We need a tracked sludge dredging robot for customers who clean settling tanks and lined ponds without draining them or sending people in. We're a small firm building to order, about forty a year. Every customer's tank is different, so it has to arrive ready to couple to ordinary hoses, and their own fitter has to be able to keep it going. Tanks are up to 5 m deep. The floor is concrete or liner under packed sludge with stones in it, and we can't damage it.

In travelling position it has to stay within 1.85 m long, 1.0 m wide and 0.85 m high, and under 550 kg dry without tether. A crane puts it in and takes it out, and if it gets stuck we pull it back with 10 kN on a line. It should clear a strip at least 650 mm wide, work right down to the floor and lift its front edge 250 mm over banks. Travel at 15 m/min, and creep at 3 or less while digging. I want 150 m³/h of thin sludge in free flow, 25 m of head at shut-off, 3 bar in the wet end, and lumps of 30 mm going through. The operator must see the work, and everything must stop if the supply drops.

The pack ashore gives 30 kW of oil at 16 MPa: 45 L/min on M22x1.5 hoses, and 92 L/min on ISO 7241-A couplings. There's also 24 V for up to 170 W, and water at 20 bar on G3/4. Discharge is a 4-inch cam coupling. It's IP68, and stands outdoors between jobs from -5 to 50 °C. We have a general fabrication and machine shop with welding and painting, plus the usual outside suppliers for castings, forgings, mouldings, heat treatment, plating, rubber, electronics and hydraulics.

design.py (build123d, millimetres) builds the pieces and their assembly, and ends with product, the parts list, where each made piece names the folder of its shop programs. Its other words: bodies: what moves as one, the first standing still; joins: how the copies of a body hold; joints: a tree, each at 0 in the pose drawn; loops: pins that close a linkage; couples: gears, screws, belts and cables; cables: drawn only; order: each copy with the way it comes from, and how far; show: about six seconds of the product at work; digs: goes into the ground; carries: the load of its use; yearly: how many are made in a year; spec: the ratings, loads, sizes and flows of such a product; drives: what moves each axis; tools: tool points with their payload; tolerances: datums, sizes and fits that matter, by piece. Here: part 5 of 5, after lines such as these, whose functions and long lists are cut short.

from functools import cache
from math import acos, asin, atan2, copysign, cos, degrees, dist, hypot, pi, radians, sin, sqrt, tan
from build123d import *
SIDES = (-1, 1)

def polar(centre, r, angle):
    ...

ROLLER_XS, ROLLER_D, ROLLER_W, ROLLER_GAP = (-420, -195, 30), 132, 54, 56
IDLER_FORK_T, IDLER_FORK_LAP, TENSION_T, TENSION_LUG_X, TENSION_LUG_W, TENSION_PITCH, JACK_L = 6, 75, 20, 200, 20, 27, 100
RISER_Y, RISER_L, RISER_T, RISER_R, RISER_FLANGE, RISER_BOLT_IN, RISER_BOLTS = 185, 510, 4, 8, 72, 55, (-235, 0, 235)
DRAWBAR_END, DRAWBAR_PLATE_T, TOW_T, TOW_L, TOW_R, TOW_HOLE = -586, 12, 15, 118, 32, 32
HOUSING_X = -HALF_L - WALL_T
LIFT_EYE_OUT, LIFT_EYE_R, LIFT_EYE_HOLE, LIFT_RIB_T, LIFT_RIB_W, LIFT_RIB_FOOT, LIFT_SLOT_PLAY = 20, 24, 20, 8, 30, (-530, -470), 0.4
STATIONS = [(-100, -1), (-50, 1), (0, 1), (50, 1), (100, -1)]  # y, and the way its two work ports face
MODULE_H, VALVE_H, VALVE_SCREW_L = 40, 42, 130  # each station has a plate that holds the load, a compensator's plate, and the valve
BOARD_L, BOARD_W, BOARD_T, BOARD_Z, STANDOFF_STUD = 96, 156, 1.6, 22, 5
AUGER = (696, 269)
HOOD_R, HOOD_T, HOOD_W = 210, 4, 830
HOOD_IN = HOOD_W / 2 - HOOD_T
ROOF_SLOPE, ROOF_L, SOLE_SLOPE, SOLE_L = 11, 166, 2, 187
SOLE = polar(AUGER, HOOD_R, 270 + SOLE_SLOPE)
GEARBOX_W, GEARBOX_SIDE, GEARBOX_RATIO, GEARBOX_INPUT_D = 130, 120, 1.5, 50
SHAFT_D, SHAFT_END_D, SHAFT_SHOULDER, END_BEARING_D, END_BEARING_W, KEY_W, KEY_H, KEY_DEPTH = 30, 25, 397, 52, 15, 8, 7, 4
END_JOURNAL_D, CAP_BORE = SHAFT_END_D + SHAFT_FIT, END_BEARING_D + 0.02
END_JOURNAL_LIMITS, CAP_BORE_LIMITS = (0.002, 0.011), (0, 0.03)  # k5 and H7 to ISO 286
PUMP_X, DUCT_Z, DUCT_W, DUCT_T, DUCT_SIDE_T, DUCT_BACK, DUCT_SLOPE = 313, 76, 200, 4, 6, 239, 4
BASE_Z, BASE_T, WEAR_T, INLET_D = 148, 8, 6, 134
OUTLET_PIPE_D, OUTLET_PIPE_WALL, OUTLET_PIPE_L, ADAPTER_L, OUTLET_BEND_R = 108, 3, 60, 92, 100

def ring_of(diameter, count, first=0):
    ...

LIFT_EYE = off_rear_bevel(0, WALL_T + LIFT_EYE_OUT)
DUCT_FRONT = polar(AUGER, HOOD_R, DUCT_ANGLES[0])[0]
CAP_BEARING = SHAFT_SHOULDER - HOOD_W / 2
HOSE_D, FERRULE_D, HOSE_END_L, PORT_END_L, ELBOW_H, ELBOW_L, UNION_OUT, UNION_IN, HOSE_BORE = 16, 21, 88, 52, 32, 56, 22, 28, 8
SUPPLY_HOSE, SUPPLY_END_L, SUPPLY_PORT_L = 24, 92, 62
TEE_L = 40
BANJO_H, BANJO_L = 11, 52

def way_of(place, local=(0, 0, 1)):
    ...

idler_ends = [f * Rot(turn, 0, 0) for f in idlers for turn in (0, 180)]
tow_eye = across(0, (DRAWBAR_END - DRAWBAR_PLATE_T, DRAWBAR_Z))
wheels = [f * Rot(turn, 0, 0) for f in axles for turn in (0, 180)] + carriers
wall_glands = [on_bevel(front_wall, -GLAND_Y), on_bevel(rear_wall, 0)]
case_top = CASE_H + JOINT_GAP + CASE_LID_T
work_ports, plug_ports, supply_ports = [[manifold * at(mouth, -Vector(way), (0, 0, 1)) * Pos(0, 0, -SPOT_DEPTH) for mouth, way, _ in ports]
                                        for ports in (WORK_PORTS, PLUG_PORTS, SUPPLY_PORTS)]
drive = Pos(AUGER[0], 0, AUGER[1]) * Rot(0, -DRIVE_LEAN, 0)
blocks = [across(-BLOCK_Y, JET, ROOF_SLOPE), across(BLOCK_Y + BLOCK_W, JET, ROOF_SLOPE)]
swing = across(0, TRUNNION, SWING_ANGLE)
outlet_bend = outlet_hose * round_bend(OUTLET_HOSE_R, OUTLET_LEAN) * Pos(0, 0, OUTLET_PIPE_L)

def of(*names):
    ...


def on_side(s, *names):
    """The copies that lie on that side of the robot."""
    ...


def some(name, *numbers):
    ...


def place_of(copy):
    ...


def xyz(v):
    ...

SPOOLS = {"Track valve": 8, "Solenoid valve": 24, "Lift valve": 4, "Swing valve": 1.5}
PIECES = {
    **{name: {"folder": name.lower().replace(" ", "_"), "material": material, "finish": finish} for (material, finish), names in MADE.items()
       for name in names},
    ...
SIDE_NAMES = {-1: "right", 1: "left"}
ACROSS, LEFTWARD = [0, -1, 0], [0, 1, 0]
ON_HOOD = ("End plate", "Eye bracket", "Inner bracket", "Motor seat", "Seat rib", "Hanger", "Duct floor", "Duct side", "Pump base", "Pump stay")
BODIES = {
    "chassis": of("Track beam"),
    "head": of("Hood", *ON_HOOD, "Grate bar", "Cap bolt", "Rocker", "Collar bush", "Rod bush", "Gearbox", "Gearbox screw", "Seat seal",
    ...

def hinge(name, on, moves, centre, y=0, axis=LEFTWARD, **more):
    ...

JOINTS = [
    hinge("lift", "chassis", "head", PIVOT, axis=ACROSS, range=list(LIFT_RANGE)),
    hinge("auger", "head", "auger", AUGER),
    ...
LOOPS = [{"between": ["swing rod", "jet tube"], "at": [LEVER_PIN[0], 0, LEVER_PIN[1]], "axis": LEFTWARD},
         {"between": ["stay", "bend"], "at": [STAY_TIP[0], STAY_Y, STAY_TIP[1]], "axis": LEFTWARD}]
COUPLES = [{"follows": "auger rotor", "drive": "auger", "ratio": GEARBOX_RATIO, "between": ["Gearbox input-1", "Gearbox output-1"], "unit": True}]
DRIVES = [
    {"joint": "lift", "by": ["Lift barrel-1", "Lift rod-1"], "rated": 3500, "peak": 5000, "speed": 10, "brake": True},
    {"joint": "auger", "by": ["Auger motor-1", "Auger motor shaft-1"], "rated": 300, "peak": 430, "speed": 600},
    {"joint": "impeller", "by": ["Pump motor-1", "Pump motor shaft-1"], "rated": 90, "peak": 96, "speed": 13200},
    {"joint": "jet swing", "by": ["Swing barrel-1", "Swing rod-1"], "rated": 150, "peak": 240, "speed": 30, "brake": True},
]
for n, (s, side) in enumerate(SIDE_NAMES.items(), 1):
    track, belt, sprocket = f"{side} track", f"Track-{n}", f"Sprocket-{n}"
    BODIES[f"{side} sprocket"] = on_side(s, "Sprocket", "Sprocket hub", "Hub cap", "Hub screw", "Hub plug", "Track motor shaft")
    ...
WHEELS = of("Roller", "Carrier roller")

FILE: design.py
for k, wheel in enumerate(WHEELS, 1):
    centre = place_of(wheel) * Pos(0, 0, ROLLER_W / 2)
    x, y, z = xyz(centre.position)
    n = 1 + (y > 0)
    BODIES[f"roller {k}"] = [wheel, f"Wheel bearing outer-{k}", f"Wheel circlip-{k}", f"Roller seal-{k}", f"Roller cap-{k}"]
    JOINTS += [hinge(f"roller {k}", "chassis", f"roller {k}", (x, z), y)]
    COUPLES += [{"follows": f"roller {k}", "drive": f"{'right' if y < 0 else 'left'} track", "between": [f"Sprocket-{n}", wheel], "belt": f"Track-{n}"}]


def joined(how, copies, to):
    """Each copy to the one of the others in whose share it falls."""
    return [[copy, to[k * len(to) // len(copies)], how] for k, copy in enumerate(copies)]


def to_all(how, copies, to):
    return [[copy, other, how] for copy in copies for other in to]


# Chassis and sprockets are MAG welded, the stainless axles and the flights' roots with 309L wire; housing, forks, hood, spirals and jet tube are TIG welded.
JOINS = [
    *to_all("weld", of("Cross member"), of("Track beam", "Riser")), *to_all("weld", of("Nose plate"), of("Riser")),
    *[j for name in ("Beam cap", "Guide bar", "Motor plate", "Idler fork", "Carrier plate", "Roller axle") for j in joined("weld", of(name), of("Track beam"))],
    *to_all("weld", of("Drawbar"), ["Cross member-1", *of("Drawbar plate")]), ["Tow eye-1", "Drawbar plate-1", "weld"],
    *joined("weld", of("Carrier axle"), of("Carrier plate")), *joined("weld", of("Sprocket hub"), of("Sprocket")), *joined("press", of("Hub plug"), of("Hub cap")),
    *joined("press", of("Wheel bearing outer")[:len(WHEELS)], WHEELS), *joined("snap", of("Wheel circlip"), WHEELS),
    *joined("press", of("Wheel bearing outer")[len(WHEELS):], of("Idler hub")), *joined("press", of("Idler seal"), of("Idler hub")),
    ["Sump boss-1", "Floor-1", "weld"], *to_all("weld", of("Saddle pad"), of("Lid")),
    *joined("press", of("Roller seal"), WHEELS), *joined("press", of("Roller cap"), WHEELS), *joined("snap", of("Thrust circlip"), of("Auger shaft")),
    *to_all("weld", of("Side wall", "Front wall", "Rear wall", "Corner plate", "Floor boss", "Pillar"), of("Floor")),
    *to_all("weld", of("Lifting rib"), of("Floor", "Rear wall")),
    *to_all("weld", of("Side rim"), of("End rim")),
    *joined("weld", of("Side wall", "Front wall", "Rear wall"), of("Side rim", "End rim")),
    *to_all("weld", of("Side wall"), of("Front wall", "Rear wall")), *joined("weld", of("Corner plate"), of("Rear wall", "Front wall")),
    *joined("weld", of("Corner plate"), 2 * of("Side wall")),
    *to_all("weld", of("Fork plate", "Fork knee", "Fork web", "Stay post"), of("Front plate")),
    *joined("weld", of("Fork plate"), of("Fork web")), *joined("weld", of("Fork knee"), some("Fork plate", 1, 3)),
    *joined("press", of("Collar bush"), 3 * of("Rocker")), *joined("press", of("Rod bush"), of("Rocker")), ["Jet bush-1", "Bearing block-1", "press"],
    *to_all("weld", of(*ON_HOOD), of("Hood")), *to_all("weld", of("Seat rib", "Hanger"), of("Motor seat")),
    *to_all("weld", of("Duct side", "Grate bar"), of("Duct floor", "Pump base")), *to_all("weld", of("Pump stay"), of("Pump base")),
    *joined("weld", of("Cap bolt"), of("End plate")),
    *[j for name in ("Spiral hub", "Spiral ring") for j in joined("weld", of(name), of("Spiral core"))],
    *joined("weld", of("Right flight", "Left flight"), of("Spiral core")),
    *[j for name in ("Right flight", "Left flight") for j in joined("weld", of(name)[:-1], of(name)[1:])],
    *joined("press", of("Auger bearing inner"), of("Auger shaft")), *joined("snap", of("Bearing circlip"), of("Auger shaft")),
    *joined("press", of("Auger seal"), of("Bearing cap")),
    *to_all("weld", of("Jet journal", "Jet spigot", "Jet lever"), of("Jet tube")), *to_all("clamp", of("Camera cheek"), of("Jet tube")),
    *to_all("press", of("Pump bearing inner", "Top bearing inner", "Seal head"), of("Pump shaft")), *joined("press", of("Seal seat"), of("Seal plate", "Bearing tower")),
    ["Outlet flange-1", "Outlet pipe-1", "weld"], *to_all("weld", ["Outlet pipe-2", "Cam adapter-1", "Bend gusset-1"], of("Outlet bend")),
    *to_all("press", of("Stay bush"), of("Bend stay")),
    *joined("press", of("Outlet hose", "Hose cuff"), of("Outlet pipe")), *joined("clamp", of("Hose clamp"), of("Outlet hose", "Hose cuff")),
    ["Large cap-1", "Return coupler-1", "press"], *joined("press", of("Small cap"), of("Pressure coupler", "Drain coupler")),
]


def put(copies, way, travel):
    return [{"put": list(copies), "from": xyz(Vector(way).normalized()), "travel": travel}]


def fit(copies, travel, local=(0, 0, 1), along_with=()):
    """Steps that bring each copy in along its own axis; along_with are the other halves of bought units."""
    ways = {}
    for k, copy in enumerate(copies):
        ways.setdefault(tuple(v + 0 for v in xyz(way_of(place_of(copy), local))), []).extend([copy, *along_with[k:k + 1]])
    return [step for way, same in ways.items() for step in put(same, way, travel)]


def by_path(copies, *moves):
    return [{"put": list(copies), "path": [xyz(m) for m in moves]}]


def from_inside(copies, inward=110):
    """Steps that bring each copy down through the housing's opening, and then along its axis onto a wall's fitting."""
    steps = []
    for copy in copies:
        place = place_of(copy)
        steps += by_path([copy], way_of(place) * 26, (copysign(inward, HOUSING_X - place.position.X), 0, 0), (0, 0, 260))
    return steps


def from_the_side(copies, travel):
    """Steps that bring each copy in from its side of the robot, and then along its axis."""
    return [step for copy in copies for step in by_path([copy], way_of(place_of(copy)) * travel, (0, copysign(80, place_of(copy).position.Y), 0), (0, 0, 300))]


def wheel_bearing(k):
    return fit([f"Wheel bearing outer-{k}"], 60, along_with=[f"Wheel bearing inner-{k}"])


def group(name, first, *steps):
    return [{"group": name, "steps": [{"put": first}, *[step for more in steps for step in more]]}]


ABOVE, BELOW, AHEAD, BEHIND, BACK = (0, 0, 1), (0, 0, -1), (1, 0, 0), (-1, 0, 0), (0, 0, -1)
VALVES = ["Track valve-1", "Lift valve-1", "Solenoid valve-1", "Swing valve-1", "Track valve-2"]
ORDER = [{"put": ["Track beam-1"]}] + put(of("Cross member"), LEFTWARD, 50) + put(["Track beam-2"], LEFTWARD, 50) + fit(of("Roller axle"), 200)
ORDER += put(some("Beam cap", 1, 3), BEHIND, 20) + put(some("Beam cap", 2, 4), AHEAD, 20) + put(of("Guide bar"), BELOW, 20)
ORDER += put(of("Drawbar"), ABOVE, 20) + put(["Drawbar plate-1"], BEHIND, 20) + put(["Drawbar plate-2"], ABOVE, 80) + put(of("Tow eye"), BEHIND, 20)
ORDER += put(of("Idler fork"), ABOVE, 120)
for s in SIDES:
    ORDER += put(on_side(s, "Motor plate"), BEHIND, 300) + put(on_side(s, "Carrier plate"), (0, s, 0), 60)
ORDER += fit(of("Carrier axle"), 60) + put(of("Riser"), ABOVE, 60) + put(of("Nose plate"), AHEAD, 60)
ORDER += fit(of("Anode"), 20) + fit(of("Anode bolt"), 60) + fit(of("Anode nut"), 30)
for n, (s, side) in enumerate(SIDE_NAMES.items(), 1):
    ORDER += group(f"{side} idler", [f"Idler-{n}"], fit([f"Idler hub-{n}"], 70), fit(on_side(s, "Wheel washer"), 25), fit(on_side(s, "Wheel bolt"), 65),
                   wheel_bearing(len(wheels) + 2 * n), fit([f"Idler spacer-{n}"], 60),
                   wheel_bearing(len(wheels) + 2 * n - 1), fit(on_side(s, "Idler seal"), 20), fit(some("Idler spacer", 2 * n + 1, 2 * n + 2), 30))
    ORDER += put([f"@{side} idler"], AHEAD, 200) + group(f"{side} sprocket", [f"Sprocket-{n}"], fit([f"Sprocket hub-{n}"], 70))
ORDER += fit(of("Idler axle"), 140) + put(of("Tension lug"), ABOVE, 100) + fit(of("Lug screw"), 30)
for slide_copy, end in zip(of("Tension slide"), idler_ends):
    ORDER += put([slide_copy], way_of(end), 30)
ORDER += fit(of("Idler washer"), 20) + fit(of("Idler screw"), 30) + fit(of("Jack nut"), 20) + fit(of("Jack screw"), JACK_L)
for n, (s, side) in enumerate(SIDE_NAMES.items(), 1):
    ORDER += by_path([f"Track motor-{n}", f"Track motor shaft-{n}"], (0, -s * 30, 0), (0, 0, -22), (0, -s * 40, 0), (-250, 0, 0))
    ORDER += fit(on_side(s, "Track motor screw"), 50) + put([f"@{side} sprocket"], (0, s, 0), 100)
for k, wheel in enumerate(WHEELS, 1):
    ORDER += group(f"roller {k}", [wheel], wheel_bearing(k), fit([f"Wheel circlip-{k}"], 25), fit([f"Roller seal-{k}"], 20, BACK))
    ORDER += put([f"@roller {k}"], way_of(place_of(wheel)), 70)
ORDER += fit(of("Roller washer"), 40) + fit(of("Roller screw"), 50) + fit(of("Roller cap"), 30)
ORDER += fit(of("Hub cap"), 30) + fit(of("Hub screw"), 80) + fit(of("Hub plug"), 20)
ORDER += [{"put": [belt], "in_place": "wound"} for belt in of("Track")]
ORDER += group("manifold", of("Manifold"), fit(of("Gallery plug"), 20), fit(of("Port end")[:len(work_ports)] + of("Supply port end"), 20),
               put(of("Valve module", "Ram module"), ABOVE, 30), put(of("Compensator"), ABOVE, 30), put(VALVES, ABOVE, 30), fit(of("Valve screw"), 140))
ORDER += group("housing", of("Floor"), put(of("Floor boss", "Pillar", "Lifting rib"), ABOVE, 40), fit(of("Sump boss"), 20), fit(of("Side wall"), 60, BACK),
               fit(of("Front wall"), 60, BACK), put(of("Rear wall"), (-1, 0, 1), 80),
               *[put([plate], (place_of(plate).position.X - HOUSING_X, 2 * place_of(plate).position.Y, 0), 80) for plate in of("Corner plate")],
               put(of("End rim"), ABOVE, 60), put(of("Side rim"), ABOVE, 60), fit(of("Union", "Filler valve", "Supply union", "Relief valve", "Sump plug"), 40),
               fit(of("Lamp", "Wall gland", "Tether socket"), 40), from_inside(of("Union nut")[:-2] + of("Supply nut", "Relief nut", "Lamp nut", "Gland nut")),
               fit(of("Hose elbow")[6:10] + of("Hose tee", "Union cap", "Supply cap"), 20), from_inside(of("Hose elbow")[:6], 50),
               from_inside(of("Hose end")[3:] + of("Supply hose end")),
               *[by_path([copy], (0, 0, 20), (0, -s * 40, 0), (0, 0, 240)) for copy, s in zip(of("Bladder"), SIDES)], fit(of("Union nut")[-2:], 20),
               fit(of("Leak probe"), 240), fit(of("Probe screw"), 30), put(["@manifold"], ABOVE, 250), fit(of("Manifold washer"), 10), fit(of("Manifold screw"), 30))
ORDER += put(["@housing"], ABOVE, 150) + by_path(of("Housing bolt"), (0, 0, -90), (2 * HOUSING_X - 50, 0, 0))
ORDER += fit(of("Port end")[len(work_ports):], 20) + put(of("Board case"), ABOVE, 250) + fit(of("Case washer"), 70)
ORDER += fit(of("Case screw"), 70) + fit(of("Standoff"), 60) + put(of("Driver board"), ABOVE, 60) + fit(of("Board screw"), 50) + put(of("Case gasket"), ABOVE, 200)
ORDER += group("case lid", of("Case lid"), fit(of("Case gland"), 20)) + put(["@case lid"], ABOVE, 200) + fit(of("Case lid screw"), 40)
ORDER += group("front frame", of("Front plate"), put(of("Fork plate"), AHEAD, 40), put(of("Fork web"), ABOVE, 100), put(of("Fork knee"), AHEAD, 300),
               put(of("Stay post"), AHEAD, 30))
ORDER += by_path(["@front frame"], (30, 0, 0), (0, 0, 300)) + fit(of("Frame bolt"), 40) + fit(of("Hose end")[:3], 20)
ORDER += group("pump shaft", of("Pump shaft"), fit(of("Pump bearing outer"), 140, BACK, of("Pump bearing inner")), fit(of("Bearing sleeve"), 60),
               fit(of("Top bearing outer"), 30, along_with=of("Top bearing inner")))
ORDER += group("pump motor", of("Pump motor", "Pump motor shaft"), put(of("Motor seal"), BELOW, 60))
ORDER += group("outlet", of("Outlet flange"), fit(["Outlet pipe-1"], 30))
ORDER += group("bend", of("Outlet bend"), fit(["Outlet pipe-2"], 30), fit(of("Cam adapter"), 30), put(of("Bend gusset"), (-1, 0, -1), 60))
ORDER += group("outlet hose", of("Outlet hose", "Hose cuff"), fit(of("Hose clamp"), 40, BACK))
ORDER += group("seal plate", of("Seal plate"), fit(of("Plate seal"), 20))
ORDER += group("pump", of("Bearing tower"), put(["@pump shaft"], ABOVE, 220), put(of("Seal seat", "Seal head"), BELOW, 100), put(["@seal plate"], BELOW, 70),
               put(of("Tower seal"), BELOW, 70), put(of("Pump casing"), BELOW, 80), fit(of("Tower screw"), 40), fit(of("Chamber plug"), 15),
               put(of("Impeller shim"), BELOW, 70), put(of("Pump key"), AHEAD, 15), put(of("Impeller"), BELOW, 70), fit(of("Impeller washer"), 30),
               fit(of("Impeller screw"), 40))
ORDER += group("gearbox", of("Gearbox", "Gearbox input", "Gearbox output"), fit(["Seat seal-1"], 20))
ORDER += group("auger motor", of("Auger motor", "Auger motor shaft"), fit(["Seat seal-2"], 70, BACK))
for n, (s, side) in enumerate(SIDE_NAMES.items(), 1):
    ORDER += group(f"{side} spiral", [f"Spiral core-{n}"], fit([f"Spiral hub-{n}"], 90, BACK), fit([f"Spiral ring-{n}"], 60),
                   *[fit([flight], 60, (1, s * 6, 0)) for flight in of(f"{side.title()} flight")])
    ORDER += group(f"{side} cap", [f"Bearing cap-{n}"], fit([f"Auger seal-{n}"], 20, BACK))
    ORDER += group(f"{side} rocker", [f"Rocker-{n}"], fit(on_side(s, "Collar bush"), 30), fit([f"Rod bush-{n}"], 30))
ORDER += group("auger shaft", of("Auger shaft"), fit(["Thrust washer-1"], 45), fit(["Thrust circlip-1"], 40), put(of("Gearbox key", "Spiral key"), AHEAD, 15))
ORDER += group("bearing block", of("Bearing block"), fit(of("Jet bush"), 60, BACK))
ORDER += group("jet bar", of("Jet tube"), put(of("Jet lever"), LEFTWARD, 400), fit(of("Jet journal", "Jet spigot"), 30), put(["Camera cheek-1"], ACROSS, 400),
               put(["Camera cheek-2"], LEFTWARD, 400), fit(of("Cheek screw"), 40), fit(of("Nozzle"), 20), fit(["Jet seal-1"], 45), fit(["Jet seal-2"], 20),
               put(["@bearing block"], ACROSS, 70), put(of("Water block"), LEFTWARD, 60), fit(of("Jet washer"), 20), fit(of("Jet screw"), 40),
               fit(of("Water nipple"), 20), fit(of("Lever plug"), 20))
ORDER += group("head", of("Hood"), fit(of("Motor seat"), 60), put(of("Seat rib"), (0.6, 0, -0.8), 60), put(of("Hanger"), -way_of(drive), 60),
               put(of("Duct floor"), BEHIND, 60), put(of("Duct side"), (-1, 0, 0.2), 400), by_path(of("Grate bar"), (-150, 0, 30), (0, 0, 400)),
               put(of("Pump base"), BEHIND, 60), put(of("Pump stay"), BEHIND, 60),
               put(of("Eye bracket"), (-1, 0, 1), 80), put(of("Inner bracket"), (-1, 0, 0.15), 250), put(["End plate-1"], ACROSS, 40),
               put(["End plate-2"], LEFTWARD, 40), fit(of("Cap bolt"), 50), put(of("Hose grommet"), (-1, 0, 0.45), 30),
               by_path(["@gearbox"], way_of(drive) * -110, (350, 0, 0)), fit(of("Gearbox screw"), 40), put(["@auger motor"], way_of(drive), 80),
               from_the_side(of("Auger motor screw"), 34), fit(some("Banjo end", 5, 6), 20), put(of("Swing barrel", "Swing rod"), -way_of(swing, AHEAD), 300),
               fit(of("Trunnion pin"), 20), fit(of("Trunnion keeper"), 10), fit(of("Trunnion screw"), 20), fit(some("Banjo end", 7, 8), 20),
               fit(of("Block pad"), 20), put(["@jet bar"], way_of(blocks[0], (0, 1, 0)), 100), fit(of("Block screw"), 40), fit(of("Lever pin"), 40),
               fit(of("Lever washer"), 15), fit(of("Lever screw"), 20), put(["@right spiral"], AHEAD, 450), put(["@left spiral"], AHEAD, 450),
               put(["@auger shaft"], ACROSS, 840), fit(["Thrust washer-2"], 45), fit(["Thrust circlip-2"], 45),
               put(["@right cap"], ACROSS, 60), put(["@left cap"], LEFTWARD, 60), fit(of("Auger bearing outer"), 45, along_with=of("Auger bearing inner")),
               fit(of("Bearing circlip"), 40), fit(of("Cover seal"), 40), fit(of("Cap cover"), 40),
               fit(of("Cap washer"), 40), fit(of("Cap nut"), 40), fit(of("Hub set screw"), 220), by_path(of("Wear plate"), (0, 0, 10), (-300, 0, 0)),
               by_path(of("Casing gasket"), (0, 0, 10), (-300, 0, 0)), by_path(["@pump"], (0, 0, 10), (-400, 0, 0)),
               fit(of("Casing screw"), 40), fit(of("Pump motor stud"), 30), put(["@pump motor"], ABOVE, 60), from_the_side(of("Pump motor nut"), 14),
               put(of("Outlet gasket"), ABOVE, 400), put(["@outlet"], ABOVE, 400),
               *[by_path([screw], (0, 0, 25), (*out, 0), (0, 0, 400)) for screw, out in zip(of("Outlet screw"), ring_of(4, 4))], put(["@right rocker"], BEHIND, 150),
               put(["@left rocker"], BEHIND, 150), fit(some("Link pin", 3, 4, 5, 6), 80), fit(some("Pin washer", 3, 4, 5, 6), 15),
               fit(some("Pin screw", 3, 4, 5, 6), 25))
ORDER += by_path(["@head"], (40, 0, 60), (600, 0, 0)) + fit(of("Pivot pin"), 80) + fit(of("Pin flag"), 20) + fit(of("Flag screw"), 20)
for n, side in enumerate(SIDE_NAMES.values(), 1):
    ORDER += group(f"{side} ram", [f"Lift barrel-{n}", f"Lift rod-{n}"], fit([f"Clevis-{n}"], 40, AHEAD), fit(some("Banjo end", 2 * n - 1, 2 * n), 20))
    ORDER += put([f"@{side} ram"], ABOVE, 200)
ORDER += fit(some("Link pin", 1, 2) + of("Clevis pin"), 80) + fit(some("Pin washer", 1, 2, 7, 8, 9, 10), 15) + fit(some("Pin screw", 1, 2, 7, 8, 9, 10), 25)
ORDER += fit(["Hose elbow-11"], 20) + fit(of("Return coupler", "Pressure coupler"), 30) + fit(of("Drain coupler"), 20, BEHIND)
ORDER += fit(of("Large cap", "Small cap"), 120) + group("stay", of("Bend stay"), fit(of("Stay bush"), 15)) + put(["@stay"], ABOVE, 200) + fit(["Stay screw-1"], 30)
ORDER += put(["@outlet hose"], ABOVE, 450) + put(["@bend"], way_of(outlet_bend), 200) + fit(["Stay screw-2"], 30)
ORDER += put(["Camera-1", "Camera window-1"], AHEAD, 150) + fit(of("Aim washer"), 15) + fit(of("Camera screw", "Aim screw"), 30)
ORDER += group("lid", of("Lid"), fit(of("Saddle pad"), 20)) + put(of("Lid gasket"), ABOVE, 30) + put(["@lid"], ABOVE, 40) + fit(of("Lid screw"), 30)
ORDER += fit(of("Bleed plug"), 15) + fit(of("Hose saddle"), 20) + fit(of("Saddle screw"), 30)

MOUTHS = {"Hose end": ((0, 0, HOSE_END_L), ABOVE), "Port end": ((0, 0, PORT_END_L), ABOVE), "Hose elbow": ((ELBOW_L, 0, ELBOW_H), AHEAD),
          "Supply hose end": ((0, 0, SUPPLY_END_L), ABOVE), "Supply port end": ((0, 0, SUPPLY_PORT_L), ABOVE), "Hose tee": ((TEE_L, 0, ELBOW_H), AHEAD),
          "Banjo end": ((BANJO_L, 0, BANJO_H), AHEAD), "Lamp": ((0, 0, -18), BELOW), "Leak probe": ((0, 0, 30), ABOVE), "Camera": ((0, 0, -62), BELOW),
          "Tether socket": ((0, 0, -10), BELOW), **{name: ((-42, 0, VALVE_H + 16), BEHIND) for name in SPOOLS}}
BODY_OF = {copy: body for body, copies in BODIES.items() for copy in copies}


def via(point, way, body="chassis"):
    return [body, xyz(point), xyz(Vector(way).normalized())]


def leaving(copy, turn=0, depth=6):
    """A line's first point, inside the mouth of that fitting; turn picks a tee's other branch."""
    mouth, way = MOUTHS[copy.rpartition("-")[0]]
    place = place_of(copy) * Rot(0, 0, turn)
    return via((place * Pos(Vector(mouth) - Vector(way) * depth)).position, way_of(place, way), BODY_OF.get(copy, "chassis"))


def entering(copy, turn=0):
    body, point, way = leaving(copy, turn)
    return via(point, -Vector(way), body)


def line(d, *points):
    return {"d": d, "finish": "black rubber", "through": list(points)}


def lead(gland_number, *points):
    """A cable from its plug on the driver board, up through that gland of the case."""
    x, y, z = xyz(place_of(f"Case gland-{gland_number}").position)
    return line(6, via((x, y, z - case_top + BOARD_Z + BOARD_T + 1), ABOVE), via((x, y, z + 26), ABOVE), *points)


def sided(s, *points):
    return [via((x, s * y, z), (u, s * v, w), *body) for (x, y, z), (u, v, w), *body in points]


# Supplies, all from the power pack ashore, whose stop buttons drop its contactor, unload the oil and cut the 24 V, so that every spool springs to neutral:
#   oil, 16 MPa, 45 L/min: rear unions > manifold galleries > five valves > track motors, lift rams, auger motor and swing ram;
#   oil, 16 MPa, 92 L/min: the three capped couplings on the pump motor, switched ashore; water, 20 bar, 125 L/min: the nipple on the brass block;
#   24 V, limited ashore to 8 A, with RS-485 and video: tether socket > J8 on the driver board. Each branch has its own fuse there: F1 to F5 the valves (2 A),
#   F6 and F9 the lamps, F7 the camera and F8 the probe (0.5 A), F10 the logic (1 A). 5 V, 0.1 A from U2, whose capacitor bridges the dip while a fuse opens.
# Outputs, each a low-side switch with a freewheel diode: J1 right track, J2 lift, J3 auger, J4 jet swing, J5 left track (two coils each, 1.25 A, one at a time,
#   pulsed to the current that a shunt reads), J6 and J10 lamps (0.2 A each). J7 feeds the camera (0.25 A) and takes its video; J9 reads the leak probe.
# The counterbalance valves hold tracks and rams when their spool is in neutral; there are no encoders.
RAM_HOSE, SWING_HOSE = 12, 10

CABLES = [
    line(HOSE_D, leaving("Port end-6"), entering("Hose end-4")),
    line(HOSE_D, leaving("Port end-5"), entering("Hose end-5")),
    line(SWING_HOSE, leaving("Port end-7"), entering("Hose end-6")),
    line(SWING_HOSE, leaving("Port end-8"), entering("Hose end-7")),
    line(RAM_HOSE, leaving("Port end-4"), entering("Hose elbow-5")),
    line(RAM_HOSE, leaving("Port end-3"), via((-215, -82, 408), (1, -0.4, 0)), entering("Hose elbow-6")),
    line(HOSE_D, leaving("Hose end-1"), via((170, -8, 393), (1, 0.1, 0)), via((278, -61, 422), (0.8, -1, 0), "head"), via((332, -138, 462), (0.9, -0.9, 1), "head"),
         via((393, -163, 527), (1, 0.1, 0.4), "head"), via((452, -141, 518), (1, 0.7, -0.9), "head"), entering("Banjo end-5")),
    line(HOSE_D, leaving("Hose end-2"), via((200, 62, 396), (1, 0.6, 0.1)), via((300, 135, 420), (1, 0.4, 0.3)), via((425, 150, 475), (1, -0.1, 0.3), "head"),
         entering("Banjo end-6")),
    line(SWING_HOSE, leaving("Hose end-3"), via((290, 125, 375), (1, 0.15, 0)), via((420, 85, 366), (1, -0.7, 0), "head"),
         via((505, 48, 363), (1, 0, -0.1), "head"),
         via((640, 52, 420), (1, 0, 0.15), "head"), entering("Banjo end-8")),
    line(SWING_HOSE, leaving("Hose elbow-11"), via((95, 160, 290), AHEAD), via((290, 140, 345), (1, -0.15, 0.15)), via((420, 85, 350), (1, -0.7, 0), "head"),
         via((505, 48, 350), (1, 0, -0.1), "head"),
         via((650, 52, 392), (1, 0, 0.1), "head"), entering("Banjo end-7")),
    *[lead(k, via((-475, y, 559), AHEAD), entering(valve)) for k, ((y, _), valve) in enumerate(zip(STATIONS, VALVES), 1)],
    lead(7, via((-560, -100, 520), (0.7, -1, 0)), via((-460, -165, 490), (1, 0, -0.2)), via((-290, -138, 475), (1, 0.3, 0)), via((-195, -120, 470), AHEAD),
         via((-105, -150, 462), (1, -0.7, 0)), *[via((wall_glands[0] * Pos(0, 0, z)).position, (1, 0, 1)) for z in (-20, 30)],
         via((110, -205, 570), (1, -0.2, 0)), via((260, -200, 585), (1, 0.2, 0)), via((430, -140, 565), (1, 0.3, -0.2), "head"),
         via((560, -125, 505), (1, 0.2, -0.3), "head"), via((660, -95, 492), (1, 0.3, 0.1), "head"), via((700, -70, 535), (-0.1, 0.4, 1), "head"),
         via((672, -28, 610), (-0.1, 0.5, 1), "jet tube"), entering("Camera-1")),
    lead(8, via((-640, 0, 498), BEHIND), entering("Tether socket-1")),
    lead(9, via((-568, 20, 494), (1, -0.2, 0)), via((-515, 13, 486), (1, -0.1, -0.3)), entering("Leak probe-1")),
]
for n, s in enumerate(SIDES, 1):
    outer, inner = ((1, 2), (4, 3))[n - 1]
    upper_port = (1, 9)[n - 1]
    turn = 180 * (s < 0)
    CABLES += [
        line(SUPPLY_HOSE, leaving(f"Supply hose end-{n}"), *sided(s, ((-570, 280, 388), (1, 0.7, -0.4)), ((-490, 310, 369), AHEAD)),
             entering(f"Supply port end-{n}")),
        line(HOSE_D, leaving(f"Port end-{upper_port}"), *sided(s, ((-520, 110, 404), (-1, 0.1, -0.2))), entering(f"Hose elbow-{inner}")),
        line(HOSE_D, leaving(f"Port end-{upper_port + 1}"), *sided(s, ((-548, 136, 384), (-1, 0.9, 0.2))), entering(f"Hose elbow-{outer}")),
        *[line(HOSE_D, leaving(f"Hose elbow-{6 + elbow}"), *sided(s, ((-480, y, 304), AHEAD), ((-403, y, 227), BELOW)), entering(f"Port end-{port}"))
          for elbow, port, y in ((outer, 9 + 2 * n, 160), (inner, 10 + 2 * n, 122))],
        line(RAM_HOSE, leaving("Hose tee-1", turn), *([via((-262, 0, 304), LEFTWARD), via((-200, 62, 298), AHEAD)] if s > 0 else []),
             *sided(s, ((-2, 62, 271), (1, 0, 0.1)), ((53, 66, 325), (0.1, 0.1, 1)), ((46, 106, 416), (0, 0.6, 1))), entering(f"Banjo end-{2 * n - 1}")),
        line(RAM_HOSE, leaving("Hose tee-2", turn), *([via((-205, -90, 296), BEHIND), via((-295, 0, 285), LEFTWARD),
                via((-205, 88, 285), AHEAD)] if s > 0 else []),
             *sided(s, ((-11, 89, 288), (1, 0, 0.1)), ((39, 93, 331), (0.2, 0.1, 1)), ((27, 115, 430), (0, 0.4, 1)),
                    ((74, 191, 502), (1, 0.5, 0), f"{SIDE_NAMES[s]} barrel")), entering(f"Banjo end-{2 * n}")),
        lead(2 + 4 * n, *sided(s, ((-580, 120, 500), (0.5, 1, 0)), ((-460, 235, 490), (1, 0.3, 0)), ((-215, 325, 470), AHEAD), ((-115, 272, 462), (1, -0.8, 0))),
             entering(f"Lamp-{n}")),
    ]

FLOWS = [
    {"of": "water", "bar": 3, "in": [DUCT_FRONT - 160, 0, (DUCT_Z + BASE_Z) / 2],
     "out": xyz((place_of("Cam adapter-1") * Pos(0, 0, ADAPTER_L - 10)).position), "bore": 38},
    {"of": "water", "bar": 20, "in": xyz((place_of("Water nipple-1") * Pos(0, 0, 20)).position), "out": xyz((place_of("Nozzle-1") * Pos(0, 0, 20)).position),
     "bore": 2.5},
]
# With its oil the robot weighs 587 kg. The tracks push the lip with that weight times 0.8.
# Slung from a hook over its middle, each rear eye bears 1.6 kN, doubled for the jerk.
LIP, HOOK = polar(SOLE, SOLE_L, SOLE_SLOPE), (0, 0, 1500)
REAR_EYE = Vector(LIFT_EYE[0], RISER_Y, LIFT_EYE[1])
SLING = (Vector(HOOK) - REAR_EYE).normalized()
LOADS = [{"on": "End plate-1", "newtons": 4600, "way": [-1, 0, 0], "at": [LIP[0] - 10, -HOOD_IN, LIP[1] + 10]}, {"joint": "auger", "newton_metres": 300},
         {"on": "Lifting rib-2", "newtons": 3200, "way": xyz(SLING), "at": xyz(REAR_EYE + SLING * LIFT_EYE_HOLE / 2)},
         {"on": "Gearbox-1", "newtons": 4200, "way": LEFTWARD, "at": [AUGER[0], -GEARBOX_W / 2, AUGER[1]]},
         {"in": "Manifold-1", "bar": 160}, {"in": "Jet tube-1", "bar": 20}, {"in": "Pump casing-1", "bar": 3},
         {"on": "Tow eye-1", "newtons": 10000, "way": [-1, 0, 0], "at": xyz((tow_eye * Pos(-TOW_L - TOW_HOLE / 2, 0, 0)).position)}]
TOLERANCES = {
    "Auger shaft": {"features": [{"at": [END_JOURNAL_D / 2, 0, s * (SHAFT_SHOULDER + END_BEARING_W / 2)], "ra": 0.8,
                                  "size": [round(SHAFT_END_D + limit - END_JOURNAL_D, 3) for limit in END_JOURNAL_LIMITS]} for s in SIDES]},
    "Bearing cap": {"features": [{"at": [CAP_BORE / 2, 0, CAP_BEARING + END_BEARING_W / 2], "ra": 1.6,
                                  "size": [round(END_BEARING_D + limit - CAP_BORE, 3) for limit in CAP_BORE_LIMITS]}]},
}
MOVES = [{"right track": 200, "left track": 200, "lift": -6, "jet swing": 25}, {"right track": 400, "left track": 400, "jet swing": -5},
         {"right track": 560, "left track": 240, "lift": 26}, {"right track": 400, "left track": 400, "lift": 0, "jet swing": 0}]
product = {
    "name": "Tracked sludge dredging robot",
    "yearly": 40,
    "pieces": PIECES,
    "bodies": BODIES,
    "joins": JOINS,
    "joints": JOINTS,
    "loops": LOOPS,
    "couples": COUPLES,
    "drives": DRIVES,
    "tools": [{"on": "Hood-1", "at": [AUGER[0], 0, AUGER[1] - HOOD_R], "payload_kg": 40}],
    "carries": [{"on": ["Floor-1"], "newtons": 800}],  # the housing's oil
    "digs": of("Hood", "End plate"),
    "tolerances": TOLERANCES,
    "order": ORDER,
    "cables": CABLES,
    "show": [{"light": True, "seconds": 0.3}] + [{"move": {**move, "auger": 400 * k, "impeller": 1800 * k}, "seconds": 1.5} for k, move in enumerate(MOVES, 1)],
    "spec": {"grams": 507000, "size": [1640, 900, 745], "volts": 24, "watts": 170, "ip": 68, "flows": FLOWS, "loads": LOADS},
}
